Small fabricating shops and farm workshops often weld their own plasma cutting table, then stall at the part that moves the torch. They need a gantry kit that bolts to such a table, carries the torch over a 4 ft sheet and can be set true with hand tools on a frame that is only roughly straight. Buyers fit their own motors, wiring and torch, and the design must state the motors.

The table has a level ledge. Along each side a steel member stands on it, its top 152 mm above the ledge, with 1,575 mm between the members' centres. The front 480 mm has only the ledge. The cabinet drives stepper motors from 48 V and 580 W, at 2,000 steps a turn. Metal dust, sparks and electrical noise are constant, so all moving frames must be earthed.

The maker is a small plate-working shop. It will buy no dedicated tooling, and its deburring machine takes pieces up to 300 mm long or 150 thicknesses.

| Need | Target or limit |
|---|---|
| Output | 40 a year |
| Cutting area | 4 × 4 ft (1,219 × 1,219 mm) |
| Torch height stroke | at least 140 mm, at 40 mm/s |
| Torch, mount and scribe | 5 kg |
| Rapid travel; acceleration | 380 mm/s; 2 m/s² |
| Commanded step in the sheet's plane | 0.02 mm at most |
| Torch height change from sag | 0.2 mm at most |
| Cut contour | ±0.5 mm |
| Width over everything | 2.1 m at most |
| Mass with motors and runways | 110 kg at most |
| Torch lead | 14 mm diameter, guided |
| Overrun from rapid | no damage |
| Power cut | torch must not drop |
| Power off | gantry rolls by hand, no tools |
| Cost without motors | 2,500 USD |

# The design

X runs along the table, Y along the beam, Z upward.

**1. What has to be moved**

With the 5 kg payload, and rotor inertia counted as mass, I budget 83 kg on X, 27 kg on Y and 8 kg on Z. At 2 m/s² that asks for 166 N on X and 54 N on Y. Z must hold 8 × 9.81 = 78 N.

**2. A beam that neither sags nor twists**

- The torch hangs in front of the beam, so the section must be closed. An open channel of the same size and wall has about 1/800 of the torsion constant.
- I take 76.2 × 101.6 × 3 mm steel tube, I ≈ 1.49 × 10⁶ mm⁴. Without the rotor's inertia the loaded carriage weighs about 21 kg. With 206 N in the middle of 1,578 mm the tube sags FL³/48EI = 0.054 mm. Its own weight, about 24 kg with rail, rack and trays, adds about 0.04 mm.
- Aluminium of the same section would sag about 0.16 mm under the carriage and 0.07 mm under the beam's own weight, over the limit. A 6 mm steel wall adds about 12 kg and uses up the mass margin.

**3. Runways for a rough table**

- Profile rails need machined seats, which a home-welded table lacks and the cost aim forbids. I use 12.7 × 76.2 mm cold-rolled flat and sealed 608 bearings.
- On each side two pairs carry, four pairs guide on the flat's edges and two singles hold down. The inner guides sit on eccentrics.
- The rails' M6 screws pass 9 mm holes, so the second rail can shift 1.5 mm each way. It is set by rolling the gantry along it, then tightened. In height each rail follows its member; shims for a roughly straight frame aren't in the model yet.
- Short stands of 50.8 × 127 mm tube on 25.4 mm feet carry the front 480 mm at the table's level.
- The hold-downs are needed at the end stops. There the gantry tips with an estimated 190 N m against about 60 N m from its weight. Each loaded hold-down takes (190 − 60)/0.184/2 ≈ 350 N.

**4. Both ends driven**

One motor at one end is cheaper. But the guides' 0.04 mm play over 184 mm lets the far end lag 0.04 × 1,578/184 = 0.34 mm, most of the contour allowance. So each end has its own drive and switches, and the controller squares the beam.

**5. One drive unit, used three times**

- A 16 mm ball screw of 10 mm lead and 1,472 mm length whirls near 900 rpm; 380 mm/s needs 2,280. Racks have no such limit, so X and Y use 16 DP rack with 24-tooth pinions.
- A pinion on the motor shaft moves 119.7 mm a turn, or 0.06 mm a step. An 18:72 toothed belt makes it 29.9 mm and 0.015 mm.
- An inline gearbox also gives 4:1, but gearbox and motor are about 170 mm long and the housing has 112 mm of room. Hung outside they give 1,712 + 340 + 66 mm of chain = 2,118 mm, too wide. With the belt, an 80 mm motor sits inside.
- Taking a third of the holding torque as left at speed, a 1.2 N m motor gives 0.4 × 4/0.01905 = 84 N a side. The pair would just cover 166 N, with nothing for friction. A 4.5 N m NEMA 34 gives about 300 N each. There are no encoders, so that margin guards against lost steps.
- Motor, belt and pinion ride on one 4.76 mm plate that swings on a pivot, so swinging never alters belt tension. A spring removes backlash: 134 N × 191/80 = 320 N at the X pinion. At 600 N of drive, the teeth push back with 218 N, the pivot's offset adds 53 N and the drive's weight about 40 N: 311 N in all. Only 9 N is left, so spring and weight must be measured before 600 N is relied on; the rated 300 N needs 176 N. Y's shorter arm holds mesh to 350 N.
- A knurled nut on the spring bolt swings the plate 3°. The pinion moves 4.2 mm against 3.2 mm of tooth engagement, so the gantry rolls free. A pin then holds each X drive out.

**6. The cross slide**

A 100 mm V rail with hardened tracks is screwed to the tube, and four sealed V wheels run on it. The lower two have eccentric bushings to take up play. The rail's 36 screws enter tapped bars inside the tube, because a 3 mm wall holds too little thread.

**7. A lift that reverses all day**

- Torch height control reverses constantly in dust. A trapezoidal screw would hold the torch unpowered, but its sliding nut wears and gains play. I choose a 12 × 5 ball screw and accept that it can be driven back.
- A 1.2 N m NEMA 23 gives about 450 N against 78 N.
- Without power the load turns the screw with 78 × 0.005/2π = 0.062 N m. Shorted motor windings alone would let the slide creep down at an estimated 0.5 mm/s. So the Z motor has a spring-applied brake of 1 N m, 16 times the load, which stands up through an opening in the hood. The shorted windings slow the slide until the brake has closed. The cabinet must release the brake only once the motor holds.
- Two size 15 rails guide the slide. Their seats are milled after the carriage frame is welded, so weld distortion does not reach them.

**8. Running out of travel**

Switches trip about 2 mm before rubber meets metal. At 423 mm/s, X carries 7.4 J. Two bumpers of 130 N/mm take it in √(2 × 7,400/260) = 7.5 mm. With the carriage at one end, that side's bumper stops about 50 kg in √(2 × 4,470/130) = 8.3 mm. Adding the 2 mm before contact makes 10.3 mm, inside the plunger's 12 mm. Y's 2.4 J takes about 3 mm.

**9. Cables and earth**

Both chains are 25.4 × 50.8 mm inside with a 75 mm radius. A divider leaves a 16.4 mm bay for the torch lead, and a shelf parts motor cables from signals. A 6 mm² earth lead bonds gantry, carriage and slide in turn. The drive plates swing on oiled bronze, which is no sure contact, so a short lead of the same size joins each to the housing or bridge that carries it. It is screwed on near the pivot, where the 3° swing moves its end by about 3 mm at most.

**Making forty a year without tooling**

- Plates and brackets: laser-cut and folded steel; the slide plate is laser-cut aluminium. Clinch or weld nuts go where sheet is too thin to tap.
- Housings and carriage frame: welded, then painted. Housings are drilled in line for their axles after welding.
- Tube, flats and nut bars: sawn and drilled stock.
- Screw supports and nut yoke: milled aluminium.
- Hubs, spacers, eccentrics and pinion shafts: turned. Drive springs: coiled from wire.
- Laser-cut pieces too large for the deburring machine carry a 0.3 mm edge break, brushed by hand.
- Bought: racks, pinions, pulleys, belts, bearings, V rail and wheels, ball screw, profile rails, chains, switches, rubber and motors.

**Order of assembly**

1. Set up the stands, rails and racks, with the second rail loose.
2. Slide the nut bars into the beam and fix them with keeper screws. Add V rail, Y rack and chain trays.
3. Build the carriage with its lift and roll it on from one end.
4. Bolt a housing to each beam end with four M8 bolts and trim it square with set screws.
5. Set the gantry on the rails, roll it to align the second rail, tighten, and slide the hold-downs under.
6. Hang the three drives, then fit springs, earth terminals and belt covers.
7. Fit end stops, chains, cables and motor covers. Square the gantry and cut a test piece.

For service, two screws free an X belt cover. The Y cover has three, and also needs the chain bracket's two bolts out.

**Verdicts**

| Target | Result |
|---|---|
| 40 a year | no dedicated tools; hours a kit still to be worked out against the shop's capacity |
| Cutting area | met: about 1,290 mm wide and 1,250 mm long between switches |
| Height stroke, speed | met: 162 mm; 50 mm/s planned |
| 5 kg payload | met in the force budget: 78 N against about 450 N |
| Rapid, acceleration | 423 mm/s planned; 166 N needed, 600 N rated on X; to be tested |
| Step | met: 0.015 mm |
| Sag | about 0.1 mm by calculation for the beam alone; with housings and runways to be tested |
| Contour | to be tested |
| Width | met: 1,875 mm, belt-cover screws to table chain |
| Mass | met: about 104 kg as drawn; the budget was 97.6 kg |
| Torch lead | 14 mm fits the 16.4 mm bay; the torch maker must confirm the 75 mm bend radius |
| 48 V, 580 W | rated forces at full speed take 403 W; losses must stay under 177 W, to be tested |
| Overrun | bumpers suffice if the motors are cut, which the cabinet must do when a switch trips; to be tested |
| Torch drop | met by calculation: 1 N m brake against 0.062 N m; to be tested |
| Rolling by hand | met: knurled nuts, no tools |
| Earthing | leads to gantry, carriage, slide and all three swinging drives; painted joints to the beam and left housing must be bared or bridged, and their resistance tested |
| Cost | not costed, so parts and labour must be priced before release; flat-bar runways, one repeated drive and no tooling serve it |

No kit may be released until the brake has held the loaded slide through power cuts and the earth leads have been measured on a built gantry.

Still open: without encoders, a lost step goes unnoticed until the next homing. Buyers must be asked whether they will fit motors with encoders, which also need drivers that read them and more than the connector's two spare poles; no answer is in yet.

Trade-offs I accept:
- Z has no home switch and finds its top against buffers at reduced current.
- Hand brushing of large pieces costs labour.
- The buyer pays for a dearer Z motor and a release circuit for its brake.

design.py (build123d, millimetres) builds the pieces and their assembly, and ends with product, the parts list, where each made piece names the folder of its shop programs. Its other words: bodies: what moves as one, the first standing still; joins: how the copies of a body hold; joints: a tree, each at 0 in the pose drawn; stops: copies that meet at the end of a range; loops: pins that close a linkage; couples: gears, screws, belts and cables; followers: pushed along until they touch; springs: their two ends; cables: drawn only; order: each copy with the way it comes from, and how far; show: about six seconds of the product at work; stands: false if it is held, hung or bolted down; mounted: what a wall, door or bench holds; part_of: the larger machine; yearly: how many are made in a year; spec: the ratings, loads, sizes and flows of such a product; drives: what moves each axis; tools: tool points with their payload. Part 1 of 4:

FILE: design.py
"""Bolt-on gantry for a CNC plasma table, 4 ft cutting width.

x runs along the beam (the machine's Y axis), y along the table (its X axis), z up.
Sizes across the machine are given for the right end; the left end mirrors them.
"""
import math
from functools import cache

from build123d import *


# ---------------------------------------------------------------- stock and holes
GA18, GA16, GA14, GA11 = 1.21, 1.52, 1.9, 3.04  # sheet gauges
PLATE, HEAVY = 4.76, 6.35  # 3/16 and 1/4 in plate
WALL = 3  # of the beam and the stands
CLEAR = {4: 4.5, 5: 5.5, 6: 6.6, 8: 9}  # clearance holes
PITCH = {4: 0.7, 5: 0.8, 6: 1, 8: 1.25}  # coarse threads
CLINCH_HOLE = {4: 5.4, 6: 8.7}  # for self-clinching nuts, where sheet holds too little thread
NUT_BAR, STAND_BAR, BAR_END = (12.7, 7.94), (19.05, HEAVY), 15  # tapped bars behind the thin walls of beam and stands
BAR_KEEPERS = (-790, 790)  # a screw near each end keeps the beam's bars in place when the others are out
SLIP_FIT = 0.02  # H7, of a seat over its bearing or shaft
WASHER_T = 1.6
EDGE = 0.3  # chamfer of small turned pieces, and the break of open cut edges on pieces too large for the tumbler
ENDS = (-1, 1)  # left, right

# ---------------------------------------------------------------- stands and side rails
FOOT, FOOT_WALL, FOOT_X = 25.4, 1.5, (692, 818)
FOOT_HOLES = 102  # between the two M6 holes in a foot's underside
STAND_W, STAND_H, STAND_X, STAND_Y = 50.8, 127, 787.4, (-212, 250)
RAIL_W, RAIL_T = 76.2, 12.7  # the cold-rolled flat that the end carriages fit
RAIL_X, RAIL_FRONT = 789.1, -230
RAIL_L = 1600  # here rails, racks and chain have the length of a 4 ft table, for X's travel
RAIL_Y = RAIL_FRONT + RAIL_L / 2
RAIL_UNDER = FOOT + STAND_H
RAIL_TOP = RAIL_UNDER + RAIL_T
RAIL_HOLES = [k * 180 for k in range(-4, 5)]  # the first three meet the stand, the others the table
RAIL_SET = 9  # holes under the rails' M6 screws: the second rail is set parallel by rolling the gantry along it, and then tightened
X_RACK_HOLES = [k * 210 for k in range(-3, 4)]
STOP_W, STOP_T, STOP_H, STOP_HOLES = 31.75, 12.7, 57, 18
STOP_OUT = (RAIL_L - STOP_T) / 2
# At each end of X and Y the switch trips first. If the axis then only coasts from rapid, rubber takes the whole blow before the plunger bottoms.
# X, 83 kg with load and rotors, 7.4 J: two bumpers of 130 N/mm give 7.5 mm at 1 kN each. Y, 27 kg, 2.4 J: a pad of about 500 N/mm gives 3 mm at 1.5 kN.
TRIP = 2
BUMPER_D, BUMPER_H, BUMPER_STUD, BUMPER_PLATE = 25, 20, 18, 2
PAD_D, PAD_H, PAD_STUD = 30, 10, 8

# ---------------------------------------------------------------- beam
SPAN = 736  # from the middle to a housing's inner face
TOP = 400  # top of the housings
TUBE_W, TUBE_H, TUBE_R, TUBE_END = 76.2, 101.6, 6, 822
TUBE_TOP = TOP - GA11
TUBE_UNDER, TUBE_PLAY = TUBE_TOP - TUBE_H, 1.5  # the play takes the tube's tolerance and the trim
BEAM_BOLTS = [(x, TUBE_W / 2 + y) for x in (750, 806) for y in (-20, 20)]
NUT_PLATE_L, NUT_PLATE_W, NUT_PLATE_T, NUT_PLATE_X = 80, 60, 7.94, 778
V_Z, V_T, V_BODY, V_OVER, V_TRACK_Y, V_TRACK_T = 334, 19, 93, 100, -11, 4.75
V_END, V_SINK = SPAN - 1, 7
V_SCREWS = [(-700 + 80 * k, V_Z + z) for k in range(18) for z in (20, -20)]
TRAY_L, TRAY_Z, TRAY_REAR, TRAY_FLANGE, TRAY_LIP = 730, TUBE_UNDER + GA18, 197, 35, 16
TRAY_ARM_X, TRAY_ARM_Y, TRAY_ARM_W = (-550, -180, 180, 550), (36, 194), 19.05
TRAY_HOLES, TRAY_HOLE_Z = [-330, -110, 110, 330], 323
TRUSS_PITCH, TRUSS_COUNT, TRUSS_BAR, TRUSS_Y = 55, 10, 9, (92, 182)

# ---------------------------------------------------------------- racks: 1/2 in square, 16 DP, 20 degrees
MODULE, PRESSURE, BACKLASH = 25.4 / 16, 20, 0.06
RACK, PINION_TEETH = 12.7, 24
TOOTH = math.pi * MODULE
PINION_R = MODULE * PINION_TEETH / 2
MESH = RACK - MODULE + PINION_R  # from the rack's back to the pinion's axis
RACK_THREAD = 7
X_RACK_X, X_RACK_TEETH, X_RACK_AHEAD = 820.5, 265, 7
Y_RACK_TOP, Y_RACK_TEETH, Y_RACK_AHEAD = 392, 270, 149.5
STRIP_H, STRIP_X, STRIP_L, STRIP_SCREW_Z = 31.75, -60, 1340, 369
Y_RACK_HOLES = [k * 160 for k in range(-4, 5)]
STRIP_HOLES = [k * 160 + 80 for k in range(-4, 4)]

# ---------------------------------------------------------------- end housings
OUTER = 856
INSIDE = (SPAN + GA11, OUTER - PLATE)
ROOM, MID = INSIDE[1] - INSIDE[0], sum(INSIDE) / 2
REAR, FRONT, BROW, CHIN = 86, -195, -118, 330  # the slope runs from (BROW, TOP) to (FRONT, CHIN)
SLOPE = math.degrees(math.atan2(TOP - CHIN, BROW - FRONT))
LIP, COVER_SCREW_AT, COVER_SCREW_X = 28, 10, 42
COVER_FOOT, COVER_SCREW_Z = 224, 232
INNER_FOOT, OUTER_FOOT = 140, 160
DECK_Z, DECK_TAB_X, DECK_TAB_W = 190, 727, 25
DECK_TOP = DECK_Z + PLATE
STOP_BUMPER_Z = DECK_Z + PLATE / 2
TRACK_D, TRACK_W, TRACK_PLAY = 22, 7, 0.02  # 608 bearings
AXLE_Y, AXLE_Z = (-179, 72), RAIL_TOP + TRACK_D / 2 + TRACK_PLAY
SPACER_D, SPACER_BORE, SHORT_SPACER = 12.7, 8.2, 26
LONG_SPACER, SPACER_HOLE = 78, 12.8  # it slides through the outer plate, so the axle clamps whatever the welded housing's width
AXLE_STACK = SHORT_SPACER + 2 * TRACK_W + LONG_SPACER
GUIDE_Y, GUIDE_Z = (-140, 44), RAIL_UNDER + RAIL_T / 2 - TRACK_W
GUIDE_X = [RAIL_X + k * (RAIL_W / 2 + TRACK_D / 2 + TRACK_PLAY) for k in (-1, 1)]
GUIDE_SPACER = DECK_Z - GUIDE_Z - 2 * TRACK_W
ECC_AF, ECC_D, ECC_THROW, ECC_BOSS, ECC_NOSE = 17, 13, 1, 4.5, 4
HOLD_Y, HOLD_X, HOLD_Z = (-112, 2), 749.5, RAIL_UNDER - TRACK_D / 2 - TRACK_PLAY
HOLD_W, HOLD_BOLTS, HOLD_SLIDE, HOLD_SET = 22, (766, 781), 12, 2  # it slides aside, and its bearing is set up to the rail in a slot
SWITCH_L, SWITCH_T, SWITCH_DEEP, SWITCH_BUSH, SWITCH_TIP, SWITCH_STROKE = 49, 17.5, 24, 13, 30, 12
SWITCH_Z, SWITCH_HOLE, SWITCH_SET = 215, 12.2, 5  # two nuts set its shoulder so far behind the panel
BRACKET_Z, BRACKET_LEG, BRACKET_BOLT = (195.5, 241), 30, (-175, 210)
BRACKET_SHIM = 1  # at each side of the switch bracket, chosen to suit the welded housing's width
TRIM_BOLTS, TRIM_Z, TRIM_GAP, TRIM_H = [(-54, 336), (-54, 362)], 349, 12, 48
TRIM_X = (764, 812)
Y_BUMPER = (-27, 268)  # in line with the carriage plate's edge
GROMMET_Z, GROMMET_HOLE = 255, 20
PIN_PARK, PIN_HOLE = (-124, 352), 6.2
PIN_BOSS_D, PIN_BOSS_T = 24, 7.94

# ---------------------------------------------------------------- the belt drive, three times the same
# Its own frame: z along the shafts from the drive plate's inner face, y from the pinion to the motor.
BELT_PITCH, BELT_W, BELT_TEETH, SMALL_TEETH, LARGE_TEETH = 5, 15, 100, 18, 72  # HTD 5M
CENTRES = 130.4
PULLEY_Z, PULLEY_L, PULLEY_FLANGE, PULLEY_HUB = 9, 28, 1.5, 8
NEMA34 = dict(side=86, length=80, holes=69.6, hole=6.5, pilot=73, boss=2, shaft=14, reach=37, flange=9, rear=20, corner=6, pocket=7)
NEMA23 = dict(side=56.4, length=56, holes=47.14, hole=5.1, pilot=38.1, boss=1.6, shaft=8, reach=21, flange=5, rear=14, corner=4, pocket=4.8)
BRAKE_D, BRAKE_L = 50, 40  # of the brake behind the Z motor
PLUG_W, PLUG_OUT, PLUG_T = 16, 11, 10
BELT_SLIDE = (-6, 2)  # the motor slides in to pass the belt over the large pulley, which has no flanges, and out to tension it
HUB_D, HUB_IN, HUB_PILOT, HUB_OUT, HUB_CIRCLE, HUB_BORE = 54, 22, 35, 7, 45, 24
HUB_BEARING = (12, 28, 8, 17.1)  # 6001: bore, outside, width, inner ring
SHAFT_D, SHAFT_Z, SHAFT_CHAMFER = 12, (-44.8, 37), 0.5
SHAFT_COLLAR, END_FLOAT = 15, 0.1  # the inner rings are pressed up to the collar, which is so much longer than the hub between its shoulders
CLIP_GROOVE, CLIP_SLOT, CLIP_T = 11.5, 1.1, 1  # DIN 471
KEY, KEY_L, KEY_DEEP, KEY_Z = 4, 16, 2.5, (-33, 27)  # DIN 6885
MOTOR_KEY, MOTOR_KEY_L, MOTOR_KEY_DEEP, MOTOR_KEY_Z = 5, 20, 3, 26
PINION_HUB_D, PINION_HUB_L = 28, 8
DRIVE_GAP, RELEASE, LOCKED = 3, 3, 2.8  # behind the plate; degrees of swing out of mesh, to the stop and to where the pin goes in
PIVOT_D, PIVOT_L, PIVOT_BUSH, PIVOT_HOLE, SLOT_PLAY = 10, 10, 16, 8.2, 1
SPRING_D, SPRING_WIRE, SPRING_COILS, SPRING_FREE, SPRING_L, SPRING_Z = 15, 2.2, 11, 60, 47, 17.5
TAB_W, TAB_H, TAB_HOLE, LUG_T = 28, 27, 10, 7.94
# A knurled nut on the spring's bolt jacks the drive out of mesh: 0.45 N m against the spring's 240 N, so that the release pin goes in and out without load.
JACK_D, JACK_L, JACK_BOSS, JACK_RIM, JACK_GAP = 32, 18.4, 16, 8, 3  # parked against the lug, it leaves the tab that gap to follow the rack
LUG_BEHIND = PLATE + JACK_GAP + JACK_L
POST_L, POSTS, OUTER_POST = 35, [(-20, 72), (20, 72)], (58, -44)  # the Y drive has the outer post too
GUARD_HALF = [(28, -63), (63, -28), (63, 25), (28, 152)]
GUARD = GUARD_HALF + [(-x, y) for x, y in GUARD_HALF[::-1]]  # flat of the belt cover, over the uncut motor shaft
GUARD_DEPTH, GUARD_RELIEF, GUARD_EAR = 34, 3, 13

X_PINION = (-55, RAIL_UNDER - MESH)  # y, z
# Each drive plate lies on three points: its pivot and two keeper screws in slots
X_PIVOT, X_KEEPERS, X_LOCK, X_SPRING = (80, 12), [(-13, 200), (-70, 56)], (-38, 204), 203  # in the drive's frame
X_EARTH = (72, 38), (72, 82)  # the earth lead's screws in drive plate and housing, in the same frame
MOTOR_WINDOW = (-54, 46, -54, 48)  # round the motor, with room to swing

# ---------------------------------------------------------------- cross carriage; x from its middle
CAR_X = 74
CAR_HALF, CAR_Y, CAR_Z = 77, -22, (247, 589)
CAR_T, CAR_FACE = 7.94, CAR_Y - HEAVY  # the plate, and the floor of three grooves that are milled in its front after welding
RAIL_SEAT, REGISTER_PLAY = 16, 0.05  # the outer grooves seat the Z rails against their outer edges, the middle one lines up sole, bearing housing and motor shelf
BODY_FRONT, BODY_HALF = -85.3, CAR_HALF + GA14
HOOD_FRONT, HOOD_FOOT, HOOD_HOLE, HOOD_PLAY = -96.5, 456, BRAKE_D + 4, 0.1  # the Z motor's brake stands through the hole
HOOD_SCREWS = [(-40, 472), (-40, 570)]
WHEEL_D, WHEEL_W, WHEEL_ROOT, WHEEL_BORE, WHEEL_X, WHEEL_THROW = 30.7, 11.1, 12.7, 9.525, 63, 0.6  # size 2 V wheel
WHEEL_Z = [V_Z + k * (V_OVER / 2 + WHEEL_ROOT + 2 * TRACK_PLAY) for k in (1, -1)]
Y_PINION, Y_BELT = (-62, TUBE_W + PLATE + MESH), 22.5  # the belt points so many degrees behind x
Y_DRIVE_Z = Y_RACK_TOP - RACK - SHAFT_Z[0]
Y_PIVOT, Y_KEEPERS, Y_SPRING = (80, -41), [(-45, -68), (70, -102)], 215  # from the pinion
Y_EARTH = (104, -81), (104, -121)  # the earth lead's screws in drive plate and bridge, from the pinion
BRIDGE_TOP = Y_DRIVE_Z - DRIVE_GAP
LIMIT_Y, LIMIT_Z, LIMIT_FLOOR = 60, 274, 258  # far enough back for a key in the lower wheels' screws
LIMIT_SCREWS = [(s * 18, LIMIT_Z) for s in ENDS]
LIMIT_X = BODY_HALF + PAD_H + TRIP + SWITCH_SET - SWITCH_TIP
P_CLIP_AT, P_CLIP_D, P_CLIP_W, P_CLIP_BAND, P_CLIP_SCREW = 417, 5, 10, 1.2, 10.5  # P-clip that keeps the switch cable off the yoke
ARM_X, ARM_REAR, ARM_FOOT, ARM_BOLTS = -59, 200, 505, [(-36, 520), (-36, 572)]
SOCKET, SOCKET_HOLE = (142, 572), 16.2  # M12 socket in the chain bracket, for the switches of the buyer's torch mount
Y_TRAVEL = SPAN - PAD_H - BODY_HALF  # each way from the middle

# ---------------------------------------------------------------- torch lift, under the hood
Z_TRAVEL, LEAD, SCREW_D, SCREW_Y = 162, 5, 12, -57
GUIDE15_X, GUIDE15_Z, GUIDE15_L, GUIDE15_W, GUIDE15_H = 50, 436, 300, 15, 28  # size 15 profile rail
GUIDE15_HOLES, BLOCK_Z, BLOCK_HOLES = [k * 60 for k in range(-2, 3)], (482, 548), 26
RISER_W, RISER_T, RISER_TOP = 40, 30, 580
SLIDE_W, SLIDE_Z, SLIDE_SINK = 152, (252, 584), 0.4
SLIDE_Y = CAR_FACE - GUIDE15_H - RISER_T
# Two buffers of about 220 N/mm at each end give 2.2 mm under the drive's peak and the load; the nut has 2.8 below and 4 above before it meets metal.
BUFFER_D, BUFFER_H, BUFFER_STUD = 20, 15, 10
SOLE_BUFFERS, YOKE_BUFFERS = [(s * 33, -14) for s in ENDS], [(s * 17, -18) for s in ENDS]  # from the screw's axis
SOLE_T, SOLE_SEAT, SOLE_TONGUE, LIFT_SCREW_X = 9.53, 7.5, 9, 17
SOLE_TOP = CAR_Z[0] + SOLE_T
YOKE_T, YOKE_Z = 19.05, SOLE_TOP + BUFFER_H + Z_TRAVEL
RISER_Z, RISER_Y = YOKE_Z + YOKE_T, SLIDE_Y + RISER_T / 2
NUT_D, NUT_L, NUT_FLANGE, NUT_FLANGE_T, NUT_FLATS, NUT_CIRCLE = 24, 40, 40, 10, 30, 32  # SFU1205
HOUSE_HALF, HOUSE_T, HOUSE_Z, CAP_HOLES = 29, 19.05, RISER_Z + BUFFER_H, 36
HOUSE_TOP = HOUSE_Z + HOUSE_T
THRUST_BEARING = (10, 26, 8, 15.1)  # 7000
NIP = 0.1  # the outer rings stand so far out of their seat, so that the cap clamps them
CAP_Z = HOUSE_TOP + NIP
SHOULDER_Z = CAP_Z - 2 * THRUST_BEARING[2]
JOURNAL_L, JOURNAL_THREAD, STUB_L, COLLAR_L, COLLAR_BORE = 27, 9, 12, 4, 10.1
COUPLING_D, COUPLING_L, COUPLING_Z = 25, 25, 499
Z_MOTOR_Z, SHELF_T = 532, 9.53

# ---------------------------------------------------------------- cable chains, 25.4 x 50.8 inside
CHAIN_IN, CHAIN_OUT, CHAIN_PITCH, CHAIN_R, CHAIN_BAR = (50.8, 25.4), (66, 35), 46, 75, 20
CHAIN_PIN, CHAIN_PLAY, CHAIN_BEND = 10, 0.1, 40  # a link bends so many degrees, one way only; its stops are not drawn
# A divider leaves a bay of 16 for the buyer's torch lead; beside it a shelf parts the motor cables, outside in the loop, from the signals and the earth.
DIVIDER_AT, DIVIDER_L, DIVIDER_T, LAYER, COMB_H = 8, 7, 2, 6, 8
TONGUE_AT, TONGUE_L, TONGUE_T, TONGUE_HOLES = 13, 40, 3, 28  # the end brackets' floors, from their pins
TONGUE_SCREW = TONGUE_AT + TONGUE_L / 2
Y_CHAIN_Y, Y_LINKS = 158, 21
Y_FIXED, Y_END = (-63, TRAY_Z + CHAIN_OUT[1] / 2), (-68, 507)  # x, z of the first and the last pin
X_CHAIN_X, X_FIXED_Y = 939, -147
X_LINKS, X_END_Y = 42, 263  # its lower run lies on a ledge of the buyer's table
CONNECTOR_W, CONNECTOR_L, CONNECTOR_HOLES = 48, 55, 60
CONNECTOR_X = X_CHAIN_X + DIVIDER_AT - (DIVIDER_T + CONNECTOR_W) / 2  # beside the torch lead's bay
TOW_BOLTS = [(835, 215), (835, 243)]  # both housings have the holes
EARTH_STUD, PALM_T, TERMINAL_L, TERMINAL_D = (835, 275), 1.7, 18, 5.5
CAR_EARTH, EARTH_NOTCH, SLIDE_EARTH_Z = (36, 500), (68, 432, 462), 515  # the carriage's earth stud, the lead's way round the plate's edge, and its screw in the riser
REAR_NUTS = [(x, TRIM_Z) for x in TRIM_X] + TOW_BOLTS + [EARTH_STUD]
# The earth lead hangs to the slide in a U, between the right riser and the side: its rear leg, and the straight that is left under its terminal with Z down.
LOOP_X, LOOP_REAR, LOOP_SLACK = 73, CAR_FACE - 6, 15
LOOP_CLIP_Z = 474  # a second P-clip holds it clear of the notch's edge, and keeps the flexing off the crimp
MOTOR_CABLE, SWITCH_CABLE = 7, 4.5

LOW = (Align.CENTER, Align.CENTER, Align.MIN)
HIGH = (Align.CENTER, Align.CENTER, Align.MAX)


# ================================================================ sketching aids
def polar(r, angle, centre=(0, 0)):
    return centre[0] + r * math.cos(math.radians(angle)), centre[1] + r * math.sin(math.radians(angle))


def turned(point, centre, angle):
    dx, dy = point[0] - centre[0], point[1] - centre[1]
    return polar(math.hypot(dx, dy), math.degrees(math.atan2(dy, dx)) + angle, centre)


def shifted(point, by):
    return point[0] + by[0], point[1] + by[1]


def outline(points, radius=0):
    """A polygon with rounded corners; a third number in a point is that corner's own radius."""
    area = sum(a[0] * b[1] - a[1] * b[0] for a, b in zip(points, points[1:] + points[:1]))
    with BuildSketch() as shape:
        Polygon(*[p[:2] for p in (points if area > 0 else points[::-1])], align=None)
        for p in points:
            if r := p[2] if len(p) > 2 else radius:
                fillet(shape.vertices().sort_by_distance((*p[:2], 0))[0], r)
    return shape.sketch


def box(x0, x1, y0, y1, radius=0):
    return outline([(x0, y0), (x1, y0), (x1, y1), (x0, y1)], radius)


def bent(points, t):
    """Section of sheet of thickness t, left of a line through the points; bends have an inside radius of t."""
    pts = [Vector(p) for p in points]
    ways = [(b - a).normalized() for a, b in zip(pts, pts[1:])]
    near, far = [], []
    for p, a, b in zip(pts, ways[:1] + ways, ways + ways[-1:]):
        turn = a.cross(b).Z
        q = p + Vector(-a.Y - b.Y, a.X + b.X) * (t / (1 + a.dot(b)))
        inner, outer = (t, 2 * t) if abs(turn) > 0.01 else (0, 0)
        near.append((p.X, p.Y, outer if turn > 0 else inner))
        far.append((q.X, q.Y, inner if turn > 0 else outer))
    return outline(near + far[::-1])


def side_plane(x):
    """Sketches in (y, z), extruded toward +x."""
    return Plane.YZ.offset(x)


def front_plane(y):
    """Sketches in (x, z), extruded toward -y."""
    return Plane.XZ.offset(-y)


def drill(plane, points, d, depth):
    """Holes through a wall that starts at the plane."""
    with BuildSketch(plane) as holes:
        with Locations(*points):
            Circle(d / 2)
    return extrude(holes.sketch, amount=depth, mode=Mode.PRIVATE)


def deburred(blank, t):
    """A piece of sheet of thickness t, with the edges of its outline and windows broken on both sides."""
    is_cut = lambda face: 2 * face.area / sum(edge.length for edge in face.edges()) < 1.1 * t
    with BuildPart() as sheet:
        add(blank)
        cut, sides = ({edge for face in sheet.faces() if is_cut(face) == kind for edge in face.edges()} for kind in (True, False))
        chamfer([edge for edge in sheet.edges() if edge in cut and edge in sides and not edge.is_closed], EDGE)
    return sheet.part


def blind_thread(d, depth):
    """A tapped hole down from z = 0, with its deeper core hole and the drill's point."""
    core, floor = (d - PITCH[d]) / 2, depth + 3 * PITCH[d]
    with BuildPart() as hole:
        revolve(Plane.XZ * outline([(0, 0), (d / 2, 0), (d / 2, -depth), (core, -depth), (core, -floor), (0, -floor - 0.6 * core)]), Axis.Z)
    return hole.part


def spot(x, y, z, up):
    """A place whose z axis points along up."""
    return Plane((x, y, z), z_dir=up).location


def sunk(d):
    """Radius of the countersink for an ISO 10642 head."""
    return 1.12 * d + 0.05


# ================================================================ stands, side rails and stops
def make_stand_tube():
    with BuildPart() as tube:
        with BuildSketch(front_plane(STAND_Y[1])):
            RectangleRounded(STAND_W, STAND_H, 2 * WALL)
            RectangleRounded(STAND_W - 2 * WALL, STAND_H - 2 * WALL, WALL, mode=Mode.SUBTRACT)
        extrude(amount=STAND_Y[1] - STAND_Y[0])
        chamfer(tube.faces().filter_by(Axis.Y).edges(), EDGE)
        with Locations(*[(0, RAIL_Y + y, STAND_H / 2) for y in RAIL_HOLES[:3]]):
            Hole(RAIL_SET / 2, WALL)
    return tube.part


def nut_bar(holes, d, section, keepers=()):
    """Along x, with the face that bears on z = 0."""
    first, last = min([*holes, *keepers]), max([*holes, *keepers])
    with BuildPart() as bar:
        with Locations(((first + last) / 2, 0)):
            Box(last - first + 2 * BAR_END, *section, align=LOW)
        with Locations(*[(x, 0) for x in holes]):
            Hole(d / 2)
        for x in keepers:
            with Locations((x, 0)):
                Hole(4 / 2)
    return bar.part


def make_stand_nut_bar():
    return nut_bar(RAIL_HOLES[:3], 6, STAND_BAR)


def make_stand_foot():
    with BuildPart() as foot:
        with BuildSketch(Plane.YZ):
            RectangleRounded(FOOT, FOOT, 2 * FOOT_WALL)
            RectangleRounded(FOOT - 2 * FOOT_WALL, FOOT - 2 * FOOT_WALL, FOOT_WALL, mode=Mode.SUBTRACT)
        extrude(amount=(FOOT_X[1] - FOOT_X[0]) / 2, both=True)
        with Locations(*[spot(s * FOOT_HOLES / 2, 0, -FOOT / 2, (0, 0, -1)) for s in ENDS]):
            Hole(CLEAR[6] / 2, FOOT_WALL)
    return foot.part


def make_side_rail():
    with BuildPart() as rail:
        Box(RAIL_W, RAIL_L, RAIL_T, align=HIGH)
        chamfer(rail.faces().filter_by(Axis.Y).edges(), EDGE)
        with Locations(*[(STAND_X - RAIL_X, y) for y in RAIL_HOLES]):
            CounterSinkHole(CLEAR[6] / 2, sunk(6), counter_sink_angle=90)
        with Locations(*[(X_RACK_X - RAIL_X, y) for y in X_RACK_HOLES]):
            CounterSinkHole(CLEAR[4] / 2, sunk(4), counter_sink_angle=90)
        with Locations((MID - RAIL_X, 0)), GridLocations(STOP_HOLES, 2 * STOP_OUT, 2, 2):
            Hole(6 / 2)
    return rail.part


def make_end_stop():
    with BuildPart() as stop:
        Box(STOP_W, STOP_T, STOP_H, align=LOW)
        with GridLocations(STOP_HOLES, 0, 2, 1):
            Hole(CLEAR[6] / 2)
        with Locations(spot(0, STOP_T / 2, STOP_BUMPER_Z - RAIL_TOP, (0, 1, 0))):
            Hole(6 / 2)
    return stop.part


def rack(teeth, holes):
    """Along x from the middle of a gap, its back on z = 0."""
    pitch_line, lean = RACK - MODULE, math.tan(math.radians(PRESSURE))
    root, half = pitch_line - 1.25 * MODULE, TOOTH / 4 - BACKLASH / 4
    flank = [(half + 1.25 * MODULE * lean, root), (half - MODULE * lean, RACK)]
    one = [(-x, z) for x, z in flank] + flank[::-1]
    edge = [((k + 0.5) * TOOTH + x, z) for k in range(teeth) for x, z in one]
    with BuildPart() as bar:
        with BuildSketch(Plane.XZ):
            Polygon((0, root), (0, 0), (teeth * TOOTH, 0), (teeth * TOOTH, root), *edge[::-1], align=None)
        extrude(amount=RACK / 2, both=True)
        with Locations(*[(x, 0) for x in holes]):
            Cylinder(4 / 2, RACK_THREAD, align=LOW, mode=Mode.SUBTRACT)
    return bar.part


X_RACK_START = X_PINION[0] - X_RACK_AHEAD * TOOTH
X_RACK_TAPS = [RAIL_Y + y - X_RACK_START for y in X_RACK_HOLES]
Y_RACK_START = CAR_X + Y_PINION[0] - Y_RACK_AHEAD * TOOTH
Y_RACK_TAPS = [STRIP_X + x - Y_RACK_START for x in Y_RACK_HOLES]


def make_x_rack():
    return rack(X_RACK_TEETH, X_RACK_TAPS)


def make_y_rack():
    return rack(Y_RACK_TEETH, Y_RACK_TAPS)


# ================================================================ beam
TRAY_SCREWS = [s * TRAY_L / 2 + x for s in ENDS for x in TRAY_HOLES]
STRIP_SCREWS = [STRIP_X + x for x in STRIP_HOLES]
BAR_WALLS = [(0, z, (0, -1, 0)) for _, z in V_SCREWS[:2]] + [(TUBE_W, z, (0, 1, 0)) for z in (STRIP_SCREW_Z, TRAY_HOLE_Z)]  # y, z and the way out, of the wall at each nut bar
Y_TONGUE_X = Y_FIXED[0] + TONGUE_SCREW
TONGUE_Y = [Y_CHAIN_Y + k * TONGUE_HOLES / 2 for k in (-1, 1)]


def make_main_tube():
    with BuildPart() as tube:
        with BuildSketch(Plane.YZ):
            with Locations((TUBE_W / 2, -TUBE_H / 2)):
                RectangleRounded(TUBE_W, TUBE_H, TUBE_R)
                RectangleRounded(TUBE_W - 2 * WALL, TUBE_H - 2 * WALL, TUBE_R - WALL, mode=Mode.SUBTRACT)
        extrude(amount=TUBE_END, both=True)
        with Locations(*[(s * x, y) for s in ENDS for x, y in BEAM_BOLTS]):
            Hole(CLEAR[8] / 2, WALL)
        with Locations(*[spot(x, 0, z - TUBE_TOP, (0, -1, 0)) for x, z in V_SCREWS]):
            Hole(CLEAR[5] / 2, WALL)
        back = [(x, STRIP_SCREW_Z) for x in STRIP_SCREWS] + [(x, TRAY_HOLE_Z) for x in TRAY_SCREWS]
        with Locations(*[spot(x, TUBE_W, z - TUBE_TOP, (0, 1, 0)) for x, z in back]):
            Hole(CLEAR[5] / 2, WALL)
        with Locations(*[spot(x, y, z - TUBE_TOP, way) for y, z, way in BAR_WALLS for x in BAR_KEEPERS]):
            CounterSinkHole(CLEAR[4] / 2, sunk(4), WALL, counter_sink_angle=90)
    return tube.part


def make_nut_plate():
    with BuildPart() as plate:
        with BuildSketch():
            RectangleRounded(NUT_PLATE_L, NUT_PLATE_W, 3)
            with Locations(*[(x - NUT_PLATE_X, y - TUBE_W / 2) for x, y in BEAM_BOLTS]):
                Circle(8 / 2, mode=Mode.SUBTRACT)
        extrude(amount=NUT_PLATE_T)
    return plate.part


def make_v_rail_nut_bar():
    return nut_bar([x for x, _ in V_SCREWS[::2]], 5, NUT_BAR, BAR_KEEPERS)


def make_strip_nut_bar():
    return nut_bar(STRIP_SCREWS, 5, NUT_BAR, BAR_KEEPERS)


def make_tray_nut_bar():
    return nut_bar(TRAY_SCREWS, 5, NUT_BAR, BAR_KEEPERS)


def make_tray_arm():
    with BuildPart() as arm:
        Box(TRAY_ARM_W, TRAY_ARM_Y[1] - TRAY_ARM_Y[0], HEAVY, align=HIGH)
    return arm.part


def track_section():
    tip, half = V_OVER / 2, V_TRACK_T / 2
    return outline([(V_TRACK_Y - half, tip - 8), (V_TRACK_Y + half, tip - 8), (V_TRACK_Y + half, tip - half), (V_TRACK_Y, tip), (V_TRACK_Y - half, tip - half)])


def make_v_rail():
    with BuildPart() as rail:
        with BuildSketch(Plane.YZ):
            add(box(-V_T, 0, -V_BODY / 2, V_BODY / 2, 1.5))
            for z0, z1 in ((-13, 13), (27, 39), (-39, -27)):  # channels in the back
                add(box(4.5 - V_T, 5, z0, z1, 2), mode=Mode.SUBTRACT)
            with Locations(*[(-V_T, z) for z in (-35, 0, 35)]):  # lengthwise lines of the face
                Rectangle(2.4, 2.4, rotation=45, mode=Mode.SUBTRACT)
            add([track_section(), mirror(track_section(), Plane.XZ, mode=Mode.PRIVATE)], mode=Mode.SUBTRACT)
        extrude(amount=V_END, both=True)
        with Locations(*[spot(x, -V_T, z - V_Z, (0, -1, 0)) for x, z in V_SCREWS]):
            CounterBoreHole(CLEAR[5] / 2, 5, V_SINK, V_T)
    return rail.part


def make_v_track():
    with BuildPart() as track:
        extrude(Plane.YZ * track_section(), amount=V_END, both=True)
    return track.part


def make_rack_strip():
    with BuildPart() as strip:
        Box(STRIP_L, PLATE, STRIP_H, align=(Align.CENTER, Align.MIN, Align.MAX))
        with Locations(*[spot(x, 0, -RACK / 2, (0, -1, 0)) for x in Y_RACK_HOLES]):
            CounterSinkHole(CLEAR[4] / 2, sunk(4), counter_sink_angle=90)
        with Locations(*[spot(x, 0, STRIP_SCREW_Z - Y_RACK_TOP, (0, -1, 0)) for x in STRIP_HOLES]):
            Hole(CLEAR[5] / 2)
    return strip.part


def tray_blank():
    middle, half = sum(TRUSS_Y) / 2, (TRUSS_Y[1] - TRUSS_Y[0]) / 2
    with BuildPart() as tray:
        section = bent([(TUBE_W, TRAY_FLANGE), (TUBE_W, -GA18), (TRAY_REAR, -GA18), (TRAY_REAR, TRAY_LIP)], GA18)
        extrude(Plane.YZ * section, amount=TRAY_L / 2, both=True)
        with BuildSketch():
            window = outline([(TRUSS_BAR - TRUSS_PITCH, -half), (TRUSS_PITCH - TRUSS_BAR, -half), (0, half + TRUSS_BAR / 2)], 4)
            with Locations(*[Pos((k - TRUSS_COUNT / 2) * TRUSS_PITCH, middle) * Rot(0, 0, 180 * k) for k in range(TRUSS_COUNT + 1)]):
                add(window)
            with Locations(*[(Y_TONGUE_X + TRAY_L / 2, y) for y in TONGUE_Y]):
                Circle(CLEAR[5] / 2)
        extrude(amount=-GA18, mode=Mode.SUBTRACT)
        with Locations(*[spot(x, TUBE_W + GA18, TRAY_HOLE_Z - TRAY_Z, (0, 1, 0)) for x in TRAY_HOLES]):
            Hole(CLEAR[5] / 2, GA18)
    return tray.part


def make_chain_tray():
    return deburred(tray_blank(), GA18)


# ================================================================ end housings
def on_slope(along, above=0):
    return polar(above, 90 + SLOPE, polar(along, 180 + SLOPE, (BROW, TOP)))


SLOPE_UP, SLOPE_DOWN = ((0, *polar(k, 90 + SLOPE)) for k in (1, -1))


def make_inner_plate():
    under, notch, tall = TUBE_UNDER - TUBE_PLAY, DECK_TAB_W / 2 + 0.5, DECK_TOP + 22
    with BuildPart() as plate:
        with BuildSketch(Plane.YZ):
            add(outline([(REAR, OUTER_FOOT), (REAR, under, 0), (-TUBE_PLAY, under, 2), (-TUBE_PLAY, TOP, 0), (BROW, TOP),
                         (FRONT, CHIN, GA18), (FRONT, OUTER_FOOT), (FRONT + 28, INNER_FOOT), (REAR - 28, INNER_FOOT)], 2 * GA11))
            for pair in zip(GUIDE_Y, HOLD_Y):  # ways for the guide bearings, the hold-down slides and a spanner
                add(box(min(pair) - notch, max(pair) + notch, 0, tall, 2), mode=Mode.SUBTRACT)
            with Locations(*[(y, AXLE_Z) for y in AXLE_Y]):
                Circle(PIVOT_HOLE / 2, mode=Mode.SUBTRACT)
            with Locations(BRACKET_BOLT, *TRIM_BOLTS):
                Circle(CLEAR[6] / 2, mode=Mode.SUBTRACT)
            with Locations(Y_BUMPER):
                Circle(CLINCH_HOLE[6] / 2, mode=Mode.SUBTRACT)
        extrude(amount=GA11)
    return plate.part


def make_outer_plate():
    (y, z), motor = shifted(X_PIVOT, X_PINION), shifted((0, CENTRES), X_PINION)
    with BuildPart() as plate:
        with BuildSketch(Plane.YZ):
            add(outline([(REAR, OUTER_FOOT), (REAR, TOP), (BROW, TOP), (FRONT, CHIN, GA18), (FRONT, OUTER_FOOT),
                         (y - 35, OUTER_FOOT), (y - 14, z - 15), (y + 14, z - 15), (y + 35, OUTER_FOOT)], 2 * GA11))
            with Locations(motor):
                add(box(*MOTOR_WINDOW, 6), mode=Mode.SUBTRACT)
                add(box(-PLUG_W - 4, PLUG_W - 4, 0, NEMA34["side"] / 2 + PLUG_OUT + 4, 3), mode=Mode.SUBTRACT)  # lets the motor's plug pass
            with Locations((y, z), PIN_PARK, *[shifted(keeper, X_PINION) for keeper in X_KEEPERS]):
                Circle(PIVOT_HOLE / 2, mode=Mode.SUBTRACT)
            with Locations(*[(a, AXLE_Z) for a in AXLE_Y]):
                Circle(SPACER_HOLE / 2, mode=Mode.SUBTRACT)
            with Locations(shifted(X_EARTH[1], X_PINION)):
                Circle(5 / 2, mode=Mode.SUBTRACT)
            with Locations(shifted(turned(X_LOCK, X_PIVOT, LOCKED), X_PINION)):  # where the release pin locks the drive out of mesh
                Circle(PIN_HOLE / 2, mode=Mode.SUBTRACT)
            with Locations(BRACKET_BOLT):
                Circle(CLEAR[6] / 2, mode=Mode.SUBTRACT)
        extrude(amount=PLATE)
    return plate.part


def make_right_housing_top():
    with BuildPart() as top:
        extrude(Plane.YZ * bent([(REAR, DECK_TOP), (REAR, TOP), (BROW, TOP), on_slope(LIP)], GA11), amount=ROOM / 2, both=True)
        with Locations(*[(x - MID, y, TOP) for x, y in BEAM_BOLTS]):
            Hole(CLEAR[8] / 2, GA11)
        with Locations(*[spot(k * COVER_SCREW_X, *on_slope(COVER_SCREW_AT), SLOPE_UP) for k in (-1, 1)]):
            Hole(CLINCH_HOLE[4] / 2, GA11)
        with BuildSketch(front_plane(REAR)):
            with Locations((0, SWITCH_Z)):
                Circle(SWITCH_HOLE / 2)
            with Locations((0, GROMMET_Z)):
                Circle(GROMMET_HOLE / 2)
            with Locations(*[(x - MID, z) for x, z in REAR_NUTS]):
                Circle(CLINCH_HOLE[6] / 2)
        extrude(amount=GA11, mode=Mode.SUBTRACT)
    return top.part


def make_left_housing_top():
    return mirror(make_right_housing_top(), Plane.YZ)


def make_deck():
    with BuildPart() as deck:
        with BuildSketch():
            add(box(-ROOM / 2, ROOM / 2, FRONT, REAR))
            for y in GUIDE_Y:
                add(box(DECK_TAB_X - MID, 0, y - DECK_TAB_W / 2, y + DECK_TAB_W / 2, 5))
            add(box(-40, 40, HOLD_Y[0] + 18, HOLD_Y[1] - 18, 8), mode=Mode.SUBTRACT)  # lets the motor's heat and the dust out
            with Locations(*[(GUIDE_X[0] - MID, y + ECC_THROW) for y in GUIDE_Y]):
                Circle(ECC_D / 2, mode=Mode.SUBTRACT)
            with Locations(*[(GUIDE_X[1] - MID, y) for y in GUIDE_Y]):
                Circle(PIVOT_HOLE / 2, mode=Mode.SUBTRACT)
            for y in HOLD_Y:
                with Locations(((sum(HOLD_BOLTS) - HOLD_SLIDE) / 2 - MID, y)):
                    SlotCenterToCenter(HOLD_BOLTS[1] - HOLD_BOLTS[0] + HOLD_SLIDE, CLEAR[6], mode=Mode.SUBTRACT)
        extrude(amount=PLATE / 2, both=True)
    return deck.part


def make_spring_lug():
    with BuildPart() as lug:
        with BuildSketch():
            add(outline([(-TAB_W / 2, 0, 0), (TAB_W / 2, 0, 0), (TAB_W / 2, TAB_H + DRIVE_GAP), (-TAB_W / 2, TAB_H + DRIVE_GAP)], 6))
            with Locations((0, SPRING_Z + DRIVE_GAP)):
                Circle(8 / 2, mode=Mode.SUBTRACT)
        extrude(amount=LUG_T / 2, both=True)
    return lug.part


def make_pin_boss():
    """Makes the wall as thick as the release pin's grip, where the pin is parked."""
    with BuildPart() as boss:
        Cylinder(PIN_BOSS_D / 2, PIN_BOSS_T, align=LOW)
        Hole(PIN_HOLE / 2)
    return boss.part


def make_motor_cover():
    with BuildPart() as cover:
        extrude(Plane.YZ * bent([(FRONT, COVER_FOOT), (FRONT, CHIN), on_slope(3)], GA18), amount=(OUTER - SPAN) / 2 - 1, both=True)
        with Locations(*[spot(k * COVER_SCREW_X, *on_slope(COVER_SCREW_AT, GA18), SLOPE_UP) for k in (-1, 1)]):
            Hole(CLEAR[4] / 2, 2 * GA18)
        with Locations(*[spot(k * COVER_SCREW_X, FRONT - GA18, COVER_SCREW_Z, (0, -1, 0)) for k in (-1, 1)]):
            Hole(CLEAR[4] / 2, 2 * GA18)
    return cover.part


BRACKET_HALF = ROOM / 2 - BRACKET_SHIM


def make_switch_bracket():
    half = BRACKET_HALF
    with BuildPart() as bracket:
        section = bent([(-half, FRONT + BRACKET_LEG), (-half, FRONT), (half, FRONT), (half, FRONT + BRACKET_LEG)], GA11)
        extrude(Plane.XY.offset(BRACKET_Z[0]) * section, amount=BRACKET_Z[1] - BRACKET_Z[0])
        with BuildSketch(front_plane(FRONT + GA11)):
            with Locations((0, SWITCH_Z)):
                Circle(SWITCH_HOLE / 2)
            with Locations(*[(k * COVER_SCREW_X, COVER_SCREW_Z) for k in (-1, 1)]):
                Circle(CLINCH_HOLE[4] / 2)
        extrude(amount=GA11, mode=Mode.SUBTRACT)
        with Locations(spot(0, *BRACKET_BOLT, (1, 0, 0))):
            Hole(CLINCH_HOLE[6] / 2)
    return bracket.part


def make_trim_bracket():
    with BuildPart() as bracket:
        section = bent([(TRIM_X[0] - INSIDE[0] + 10, -TRIM_GAP), (0, -TRIM_GAP), (0, TRIM_BOLTS[0][0] - 10)], GA11)
        extrude(section, amount=TRIM_H / 2, both=True)
        with Locations(*[spot(0, y, z - TRIM_Z, (1, 0, 0)) for y, z in TRIM_BOLTS], spot(TRIM_X[0] - INSIDE[0], 0, 0, (0, 1, 0))):
            Hole(CLINCH_HOLE[6] / 2)
    return bracket.part


def spacer(length):
    with BuildPart() as tube:
        Cylinder(SPACER_D / 2, length, align=LOW)
        Hole(SPACER_BORE / 2)
        chamfer(tube.edges().filter_by(GeomType.CIRCLE), EDGE)
    return tube.part


def make_short_spacer():
    return spacer(SHORT_SPACER)


def make_long_spacer():
    return spacer(LONG_SPACER)


def make_guide_spacer():
    return spacer(GUIDE_SPACER)


ECC_FIT = 0.06  # play of the eccentric's boss in the deck


def make_eccentric():
    with BuildPart() as eccentric:
        Cylinder((ECC_D - ECC_FIT) / 2, GUIDE_SPACER + ECC_BOSS, align=LOW)
        chamfer(eccentric.edges().filter_by(GeomType.CIRCLE), EDGE)
        with BuildSketch(Plane.XY.offset(ECC_NOSE)):
            add(hexagon(ECC_AF))
        extrude(amount=GUIDE_SPACER - ECC_NOSE)
        with Locations((0, -ECC_THROW)):
            Hole(SPACER_BORE / 2)
    return eccentric.part


HOLD_FACE = HOLD_X - WASHER_T  # the slide's face toward the rail


def make_hold_down_slide():
    with BuildPart() as slide:
        section = bent([(HOLD_BOLTS[1] - HOLD_FACE + 10, 0), (-GA11, 0), (-GA11, HOLD_Z - DECK_Z - 12)], GA11)
        extrude(Plane.XZ * section, amount=HOLD_W / 2, both=True)
        with Locations(*[(x - HOLD_FACE, 0) for x in HOLD_BOLTS]):
            Hole(CLINCH_HOLE[6] / 2)
        with BuildSketch(Plane.YZ):
            with Locations((0, HOLD_Z - DECK_Z)):
                SlotCenterToCenter(HOLD_SET, PIVOT_HOLE, rotation=90)
        extrude(amount=-GA11, mode=Mode.SUBTRACT)
    return slide.part


X_TONGUE = [(X_CHAIN_X + k * TONGUE_HOLES / 2, X_END_Y - TONGUE_SCREW) for k in (-1, 1)]
TOW_Z = 2 * CHAIN_R


def make_tow_bracket():
    x0, x1 = (X_CHAIN_X - MID + k * CHAIN_OUT[0] / 2 for k in (-1, 1))
    (bolt_x, low), (_, high) = TOW_BOLTS
    with BuildPart() as bracket:
        extrude(side_plane(x0) * bent([(REAR, TOW_Z + 15), (REAR, TOW_Z - PLATE), (X_END_Y - TONGUE_AT, TOW_Z - PLATE)], PLATE), amount=x1 - x0)
        with BuildSketch(front_plane(REAR + PLATE)):
            add(outline([(x0, TOW_Z + 15, 0), (x1, TOW_Z + 15, 0), (x1, TOW_Z + 40), (bolt_x - MID + 20, high + 11), (bolt_x - MID - 11, high + 11), (bolt_x - MID - 11, low - 11)], 4))
            with Locations(*[(x - MID, z) for x, z in TOW_BOLTS]):
                Circle(CLEAR[6] / 2, mode=Mode.SUBTRACT)
        extrude(amount=PLATE)
        with Locations(*[(x - MID, y, TOW_Z) for x, y in X_TONGUE]):
            Hole(CLEAR[5] / 2, PLATE)
    return bracket.part


# ================================================================ belt drives
HUB_SCREWS = [polar(HUB_CIRCLE / 2, a) for a in (90, 210, 330)]
MOTOR_SCREWS = [(i * NEMA34["holes"] / 2, CENTRES + j * NEMA34["holes"] / 2) for i in (-1, 1) for j in (-1, 1)]


def drive_holes():
    """Seat of the hub, slots for a NEMA 34 motor, and threads for the cover's posts."""
    with BuildSketch() as holes:
        Circle(HUB_PILOT / 2 + 0.1)
        with Locations(*HUB_SCREWS):
            Circle(CLEAR[4] / 2)
        with Locations((0, sum(BELT_SLIDE) / 2)):
            with Locations((0, CENTRES)):
                SlotCenterToCenter(BELT_SLIDE[1] - BELT_SLIDE[0], NEMA34["pilot"] + 0.4, rotation=90)
            with Locations(*MOTOR_SCREWS):
                SlotCenterToCenter(BELT_SLIDE[1] - BELT_SLIDE[0], CLEAR[6], rotation=90)
        with Locations(*POSTS):
            Circle(5 / 2)
    return holes.sketch


def pivot_holes(pivot, keepers, swing):
    """Seat of the bush, and the keepers' slots; the first slot's end meets its screw when the pinion is out of mesh."""
    ends = RELEASE - math.degrees(SLOT_PLAY / math.dist(pivot, keepers[0])), RELEASE
    with BuildSketch() as holes:
        with Locations(pivot):
            Circle(PIVOT_BUSH / 2)
        for keeper, end in zip(keepers, ends):
            a, b = (turned(keeper, pivot, -swing * angle) for angle in (-0.7, end))
            SlotCenterPoint(((a[0] + b[0]) / 2, (a[1] + b[1]) / 2), b, PIVOT_D + 2 * SLOT_PLAY)
    return holes.sketch


def spring_tab():
    """Section of the tab that the spring presses on, its face at 0."""
    return bent([(-2 * PLATE, 0), (PLATE, 0), (PLATE, TAB_H)], PLATE)


def make_right_drive_plate():
    (px, py), top, edge = X_PIVOT, X_SPRING + TAB_W / 2, X_PIVOT[0] - PLATE
    with BuildPart() as plate:
        with BuildSketch():
            add(outline([(-64, -4), (-16, -33), (24, -33), (px + 16, py - 14), (px + 16, py + 14), (50, 70), (50, 160), (edge - PLATE, top - TAB_W - 6, 0),
                         (edge - PLATE, top, 0), (-50, top), (-50, 100), (-82, 78), (-88, 44)], 8))
            add(drive_holes(), mode=Mode.SUBTRACT)
            add(pivot_holes(X_PIVOT, X_KEEPERS, 1), mode=Mode.SUBTRACT)
            add(box(-24, 30, 36, 62, 8), mode=Mode.SUBTRACT)
            with Locations(X_EARTH[0]):
                Circle(5 / 2, mode=Mode.SUBTRACT)
            with Locations(X_LOCK):
                Circle(PIN_HOLE / 2, mode=Mode.SUBTRACT)
        extrude(amount=PLATE)
        extrude(Pos(px, X_SPRING) * (Plane.XZ * spring_tab()), amount=TAB_W / 2, both=True)
        with Locations(spot(px, X_SPRING, SPRING_Z, (1, 0, 0))):
            Hole(TAB_HOLE / 2)
    return plate.part


def make_left_drive_plate():
    return mirror(make_right_drive_plate(), Plane.YZ)


def make_y_drive_plate():
    edge, right = Y_PIVOT[1] - 2 * PLATE, Y_SPRING + TAB_W / 2
    corners = [turned((i * 50, CENTRES + j * 50), (0, 0), Y_BELT - 90) for i, j in ((1, 1), (-1, 1), (-1, -1))]
    with BuildPart() as plate:
        with BuildSketch():
            add(outline([(-62, -56), (-58, -86), (30, -86), (54, -116), (90, -116), (120, -72), (right, -72), (right, edge, 0), (right - TAB_W - 8, edge, 0), (156, -26),
                         *corners, (-8, 66), (-36, 44), (-40, -10)], 8))
            add(drive_holes(), rotation=Y_BELT - 90, mode=Mode.SUBTRACT)
            add(pivot_holes(Y_PIVOT, Y_KEEPERS, -1), mode=Mode.SUBTRACT)
            add(box(108, 146, -58, -32, 8), mode=Mode.SUBTRACT)
            add(box(-8, 56, -72, -38, 8), mode=Mode.SUBTRACT)
            with Locations(turned(OUTER_POST, (0, 0), Y_BELT - 90), Y_EARTH[0]):
                Circle(5 / 2, mode=Mode.SUBTRACT)
        extrude(amount=PLATE)
        extrude(Pos(Y_SPRING, Y_PIVOT[1]) * (Plane.YZ * spring_tab()), amount=TAB_W / 2, both=True)
        with Locations(spot(Y_SPRING, Y_PIVOT[1], SPRING_Z, (0, 1, 0))):
            Hole(TAB_HOLE / 2)
    return plate.part


def belt_cover(ear, blank=False):
    """With an ear for the outer post, the flange of the first side ends before it. The blank's edges are not yet broken."""
    sides = list(zip(GUARD, GUARD[1:] + GUARD[:1]))
    finished = lambda panel: panel if blank else deburred(panel, GA18)
    with BuildPart() as cover:
        with BuildSketch():
            add(outline(GUARD))
            if ear:
                corner, slant = Vector(GUARD[0]), (Vector(GUARD[1]) - Vector(GUARD[0])).normalized()
                root = corner + slant * (Vector(OUTER_POST) - corner).dot(slant)
                SlotCenterPoint(root, OUTER_POST, GUARD_EAR)
                sides[0] = corner, root - slant * (GUARD_EAR / 2)
            with Locations(*POSTS, *[OUTER_POST] * ear):
                Circle(CLEAR[5] / 2, mode=Mode.SUBTRACT)
        add(finished(extrude(amount=GA18, mode=Mode.PRIVATE)))
        flange = bent([(-GA18, 0), (GA18, 0), (GA18, -GUARD_DEPTH)], GA18)
        for a, b in sides:
            way = Vector(b) - Vector(a)
            section = Plane((Vector(a) + Vector(b)) / 2, x_dir=(way.Y, -way.X, 0), z_dir=-way) * flange
            add(finished(extrude(section, amount=way.length / 2 - GUARD_RELIEF, both=True, mode=Mode.PRIVATE)))
    return cover.part


def make_belt_cover():
    return belt_cover(ear=False)


def make_y_belt_cover():
    return belt_cover(ear=True)


HUB_THREAD, HUB_CHAMFER = 9, 0.5
HUB_SEAT = HUB_BEARING[1] + SLIP_FIT  # the outer rings, whose load stands still, slide in; each shoulder locates the shaft one way


def make_bearing_hub():
    seat, width = HUB_SEAT / 2, HUB_BEARING[2]
    section = [(seat, -HUB_IN), (HUB_D / 2, -HUB_IN), (HUB_D / 2, 0), (HUB_PILOT / 2, 0), (HUB_PILOT / 2, HUB_OUT), (seat, HUB_OUT),
               (seat, HUB_OUT - width), (HUB_BORE / 2, HUB_OUT - width), (HUB_BORE / 2, width - HUB_IN), (seat, width - HUB_IN)]
    with BuildPart() as hub:
        revolve(Plane.XZ * outline(section), Axis.Z)
        rims = hub.edges().filter_by(GeomType.CIRCLE).group_by(Axis.Z)
        chamfer(rims[0] + rims[-1], HUB_CHAMFER)
        with Locations(*HUB_SCREWS):
            add(blind_thread(4, HUB_THREAD), mode=Mode.SUBTRACT)
    return hub.part


HUB_BEARING_Z = (-HUB_IN - END_FLOAT / 2, HUB_OUT - HUB_BEARING[2] + END_FLOAT / 2)  # where the bearings start
COLLAR_Z = (HUB_BEARING_Z[0] + HUB_BEARING[2], HUB_BEARING_Z[1])
CLIP_Z = (HUB_BEARING_Z[0] - CLIP_SLOT, HUB_BEARING_Z[1] + HUB_BEARING[2])  # where the grooves start
SHAFT_SEAT, SHAFT_END = SHAFT_D + 0.006, SHAFT_D - 0.01  # k5, a press fit for the inner rings; g6, which they slide over

def make_pinion_shaft():
    steps = [(SHAFT_END, *SHAFT_Z), (SHAFT_SEAT, HUB_BEARING_Z[0], CLIP_Z[1]), (SHAFT_COLLAR, *COLLAR_Z)]
    with BuildPart() as shaft:
        for d, start, end in steps:
            with Locations((0, 0, start)):
                Cylinder(d / 2, end - start, align=LOW)
        rims = shaft.edges().filter_by(GeomType.CIRCLE).sort_by(Axis.Z)
        chamfer([rims[0], rims[-1]], SHAFT_CHAMFER)
        with BuildSketch(*[Plane.XY.offset(z) for z in CLIP_Z]):
            Circle(SHAFT_D)
            Circle(CLIP_GROOVE / 2, mode=Mode.SUBTRACT)
        extrude(amount=CLIP_SLOT, mode=Mode.SUBTRACT)
        with BuildSketch(side_plane(SHAFT_D / 2 - KEY_DEEP)):
            with Locations(*[(0, z) for z in KEY_Z]):
                SlotOverall(KEY_L, KEY, rotation=90)
        extrude(amount=KEY, mode=Mode.SUBTRACT)
    return shaft.part


def keyed_bore(bore, key, deep):
    with BuildSketch() as hole:
        Circle((bore + SLIP_FIT) / 2)
        add(box(0, bore / 2 - deep + key + 0.3, -key / 2, key / 2))
    return hole.sketch


def make_pinion():
    base = PINION_R * math.cos(math.radians(PRESSURE))
    involute = lambda r: math.degrees(math.tan(math.acos(base / r)) - math.acos(base / r))
    half = math.degrees((TOOTH - BACKLASH) / 4 / PINION_R) + involute(PINION_R)
    radii, root, step = (base, PINION_R, PINION_R + MODULE), PINION_R - 1.25 * MODULE, 360 / PINION_TEETH
    with BuildPart() as pinion:
        with BuildSketch():
            with BuildLine():
                for k in range(PINION_TEETH):
                    up, down = ([polar(r, k * step + way * (half - involute(r))) for r in radii] for way in (-1, 1))
                    ThreePointArc(*up)
                    Line(up[-1], down[-1])
                    ThreePointArc(*down[::-1])
                    Polyline(down[0], polar(root, k * step + half), polar(root, (k + 1) * step - half), polar(base, (k + 1) * step - half))
            make_face()
        extrude(amount=RACK)
        with Locations((0, 0, RACK)):
            Cylinder(PINION_HUB_D / 2, PINION_HUB_L, align=LOW)
        extrude(keyed_bore(SHAFT_D, KEY, KEY_DEEP), amount=RACK + PINION_HUB_L, mode=Mode.SUBTRACT)
        with Locations(spot(0, 0, RACK + PINION_HUB_L / 2, (1, 0, 0))):
            Cylinder(4 / 2, PINION_HUB_D, align=LOW, mode=Mode.SUBTRACT)
    return pinion.part


SMALL_R, LARGE_R = (n * BELT_PITCH / (2 * math.pi) for n in (SMALL_TEETH, LARGE_TEETH))
BELT_LAND, BELT_BACK = 0.57, 1.2  # inside and outside the pitch line
BELT_LEAN = math.degrees(math.asin((LARGE_R - SMALL_R) / CENTRES))


def pulley(teeth, bore, key, deep, phase, flanged):
    """The toothed wheel stands on z = 0, and its hub on top of it."""
    tip, width = teeth * BELT_PITCH / (2 * math.pi) - BELT_LAND, PULLEY_L - PULLEY_HUB
    step = 360 / teeth
    mouth = math.degrees(1.7 / tip)
    with BuildPart() as wheel:
        with BuildSketch():
            with BuildLine():
                for a in (phase + k * step for k in range(teeth)):
                    ThreePointArc(polar(tip, a - mouth), polar(tip - 1.9, a), polar(tip, a + mouth))
                    Line(polar(tip, a + mouth), polar(tip, a + step - mouth))
            make_face()
        extrude(amount=width)
        if flanged:
            with Locations((0, 0, 0), (0, 0, width - PULLEY_FLANGE)):
                Cylinder(tip + 2.4, PULLEY_FLANGE, align=LOW)
        else:  # the large pulley has a thin web
            with BuildSketch(Plane.XY, Plane.XY.offset(width / 2 + 2)):
                Circle(tip - 6)
                Circle(PINION_HUB_D / 2, mode=Mode.SUBTRACT)
            extrude(amount=width / 2 - 2, mode=Mode.SUBTRACT)
        with Locations((0, 0, width)):
            Cylinder(PINION_HUB_D / 2, PULLEY_HUB, align=LOW)
        extrude(keyed_bore(bore, key, deep), amount=PULLEY_L, mode=Mode.SUBTRACT)
        with Locations(spot(0, 0, PULLEY_L - PULLEY_HUB / 2, (1, 0, 0))):
            Cylinder(4 / 2, PINION_HUB_D, align=LOW, mode=Mode.SUBTRACT)
    return wheel.part


def make_large_pulley():
    return pulley(LARGE_TEETH, SHAFT_D, KEY, KEY_DEEP, -90, flanged=False)


def make_small_pulley():
    return pulley(SMALL_TEETH, NEMA34["shaft"], MOTOR_KEY, MOTOR_KEY_DEEP, 90, flanged=True)


def on_belt(s, out):
    """The point s along the belt from under the large pulley, out from the pitch line."""
    wrap, run = LARGE_R * math.radians(90 + BELT_LEAN), CENTRES * math.cos(math.radians(BELT_LEAN))
    hand, s = math.copysign(1, s), abs(s)
    if s < wrap:
        x, y = polar(LARGE_R + out, math.degrees(s / LARGE_R) - 90)
    elif s < wrap + run:
        x, y = polar(s - wrap, 90 + BELT_LEAN, polar(LARGE_R + out, BELT_LEAN))
    else:
        x, y = polar(SMALL_R + out, BELT_LEAN + math.degrees((s - wrap - run) / SMALL_R), (0, CENTRES))
    return hand * x, y


def make_belt():
    length = LARGE_R * math.radians(180 + 2 * BELT_LEAN) + SMALL_R * math.radians(180 - 2 * BELT_LEAN) + 2 * CENTRES * math.cos(math.radians(BELT_LEAN))
    teeth = [[on_belt(k * length / BELT_TEETH + along, -BELT_LAND - deep) for along, deep in ((-1.5, 0), (0, 1.6), (1.5, 0))] for k in range(-BELT_TEETH // 2, BELT_TEETH // 2)]
    low, high = polar(LARGE_R + BELT_BACK, BELT_LEAN), polar(SMALL_R + BELT_BACK, BELT_LEAN, (0, CENTRES))
    with BuildPart() as belt:
        with BuildSketch():
            with BuildLine():
                Line(low, high)
                ThreePointArc(high, (0, CENTRES + SMALL_R + BELT_BACK), (-high[0], high[1]))
                Line((-high[0], high[1]), (-low[0], low[1]))
                ThreePointArc((-low[0], low[1]), (0, -LARGE_R - BELT_BACK), low)
            make_face()
            with BuildLine():
                for tooth, following in zip(teeth, teeth[1:] + teeth[:1]):
                    ThreePointArc(*tooth)
                    Line(tooth[-1], following[0])
            make_face(mode=Mode.SUBTRACT)
        extrude(amount=BELT_W / 2, both=True)
    return belt.part


def make_mesh_spring():
    with BuildPart() as spring:
        Cylinder(SPRING_D / 2, SPRING_L, align=LOW)
        Hole(SPRING_D / 2 - SPRING_WIRE)
    return spring.part


# ================================================================ cross carriage
Y_AT = lambda point: shifted(point, Y_PINION)  # from the pinion to the carriage's middle
GUIDE15_SCREWS = [(s * GUIDE15_X, GUIDE15_Z + z) for s in ENDS for z in GUIDE15_HOLES]
LIFT_SCREWS = [(s * LIFT_SCREW_X, z) for z in (CAR_Z[0] + SOLE_T / 2, HOUSE_Z + HOUSE_T / 2, Z_MOTOR_Z - SHELF_T / 2) for s in ENDS]  # of sole, bearing housing and motor shelf
CLIP_SCREWS = [(P_CLIP_SCREW, P_CLIP_AT), (LOOP_X - P_CLIP_SCREW, LOOP_CLIP_Z)]
WHEELS = [(s * WHEEL_X, z) for z in WHEEL_Z for s in ENDS]
WHEEL_SCREWS = [(x + WHEEL_THROW * (z < V_Z), z) for x, z in WHEELS]
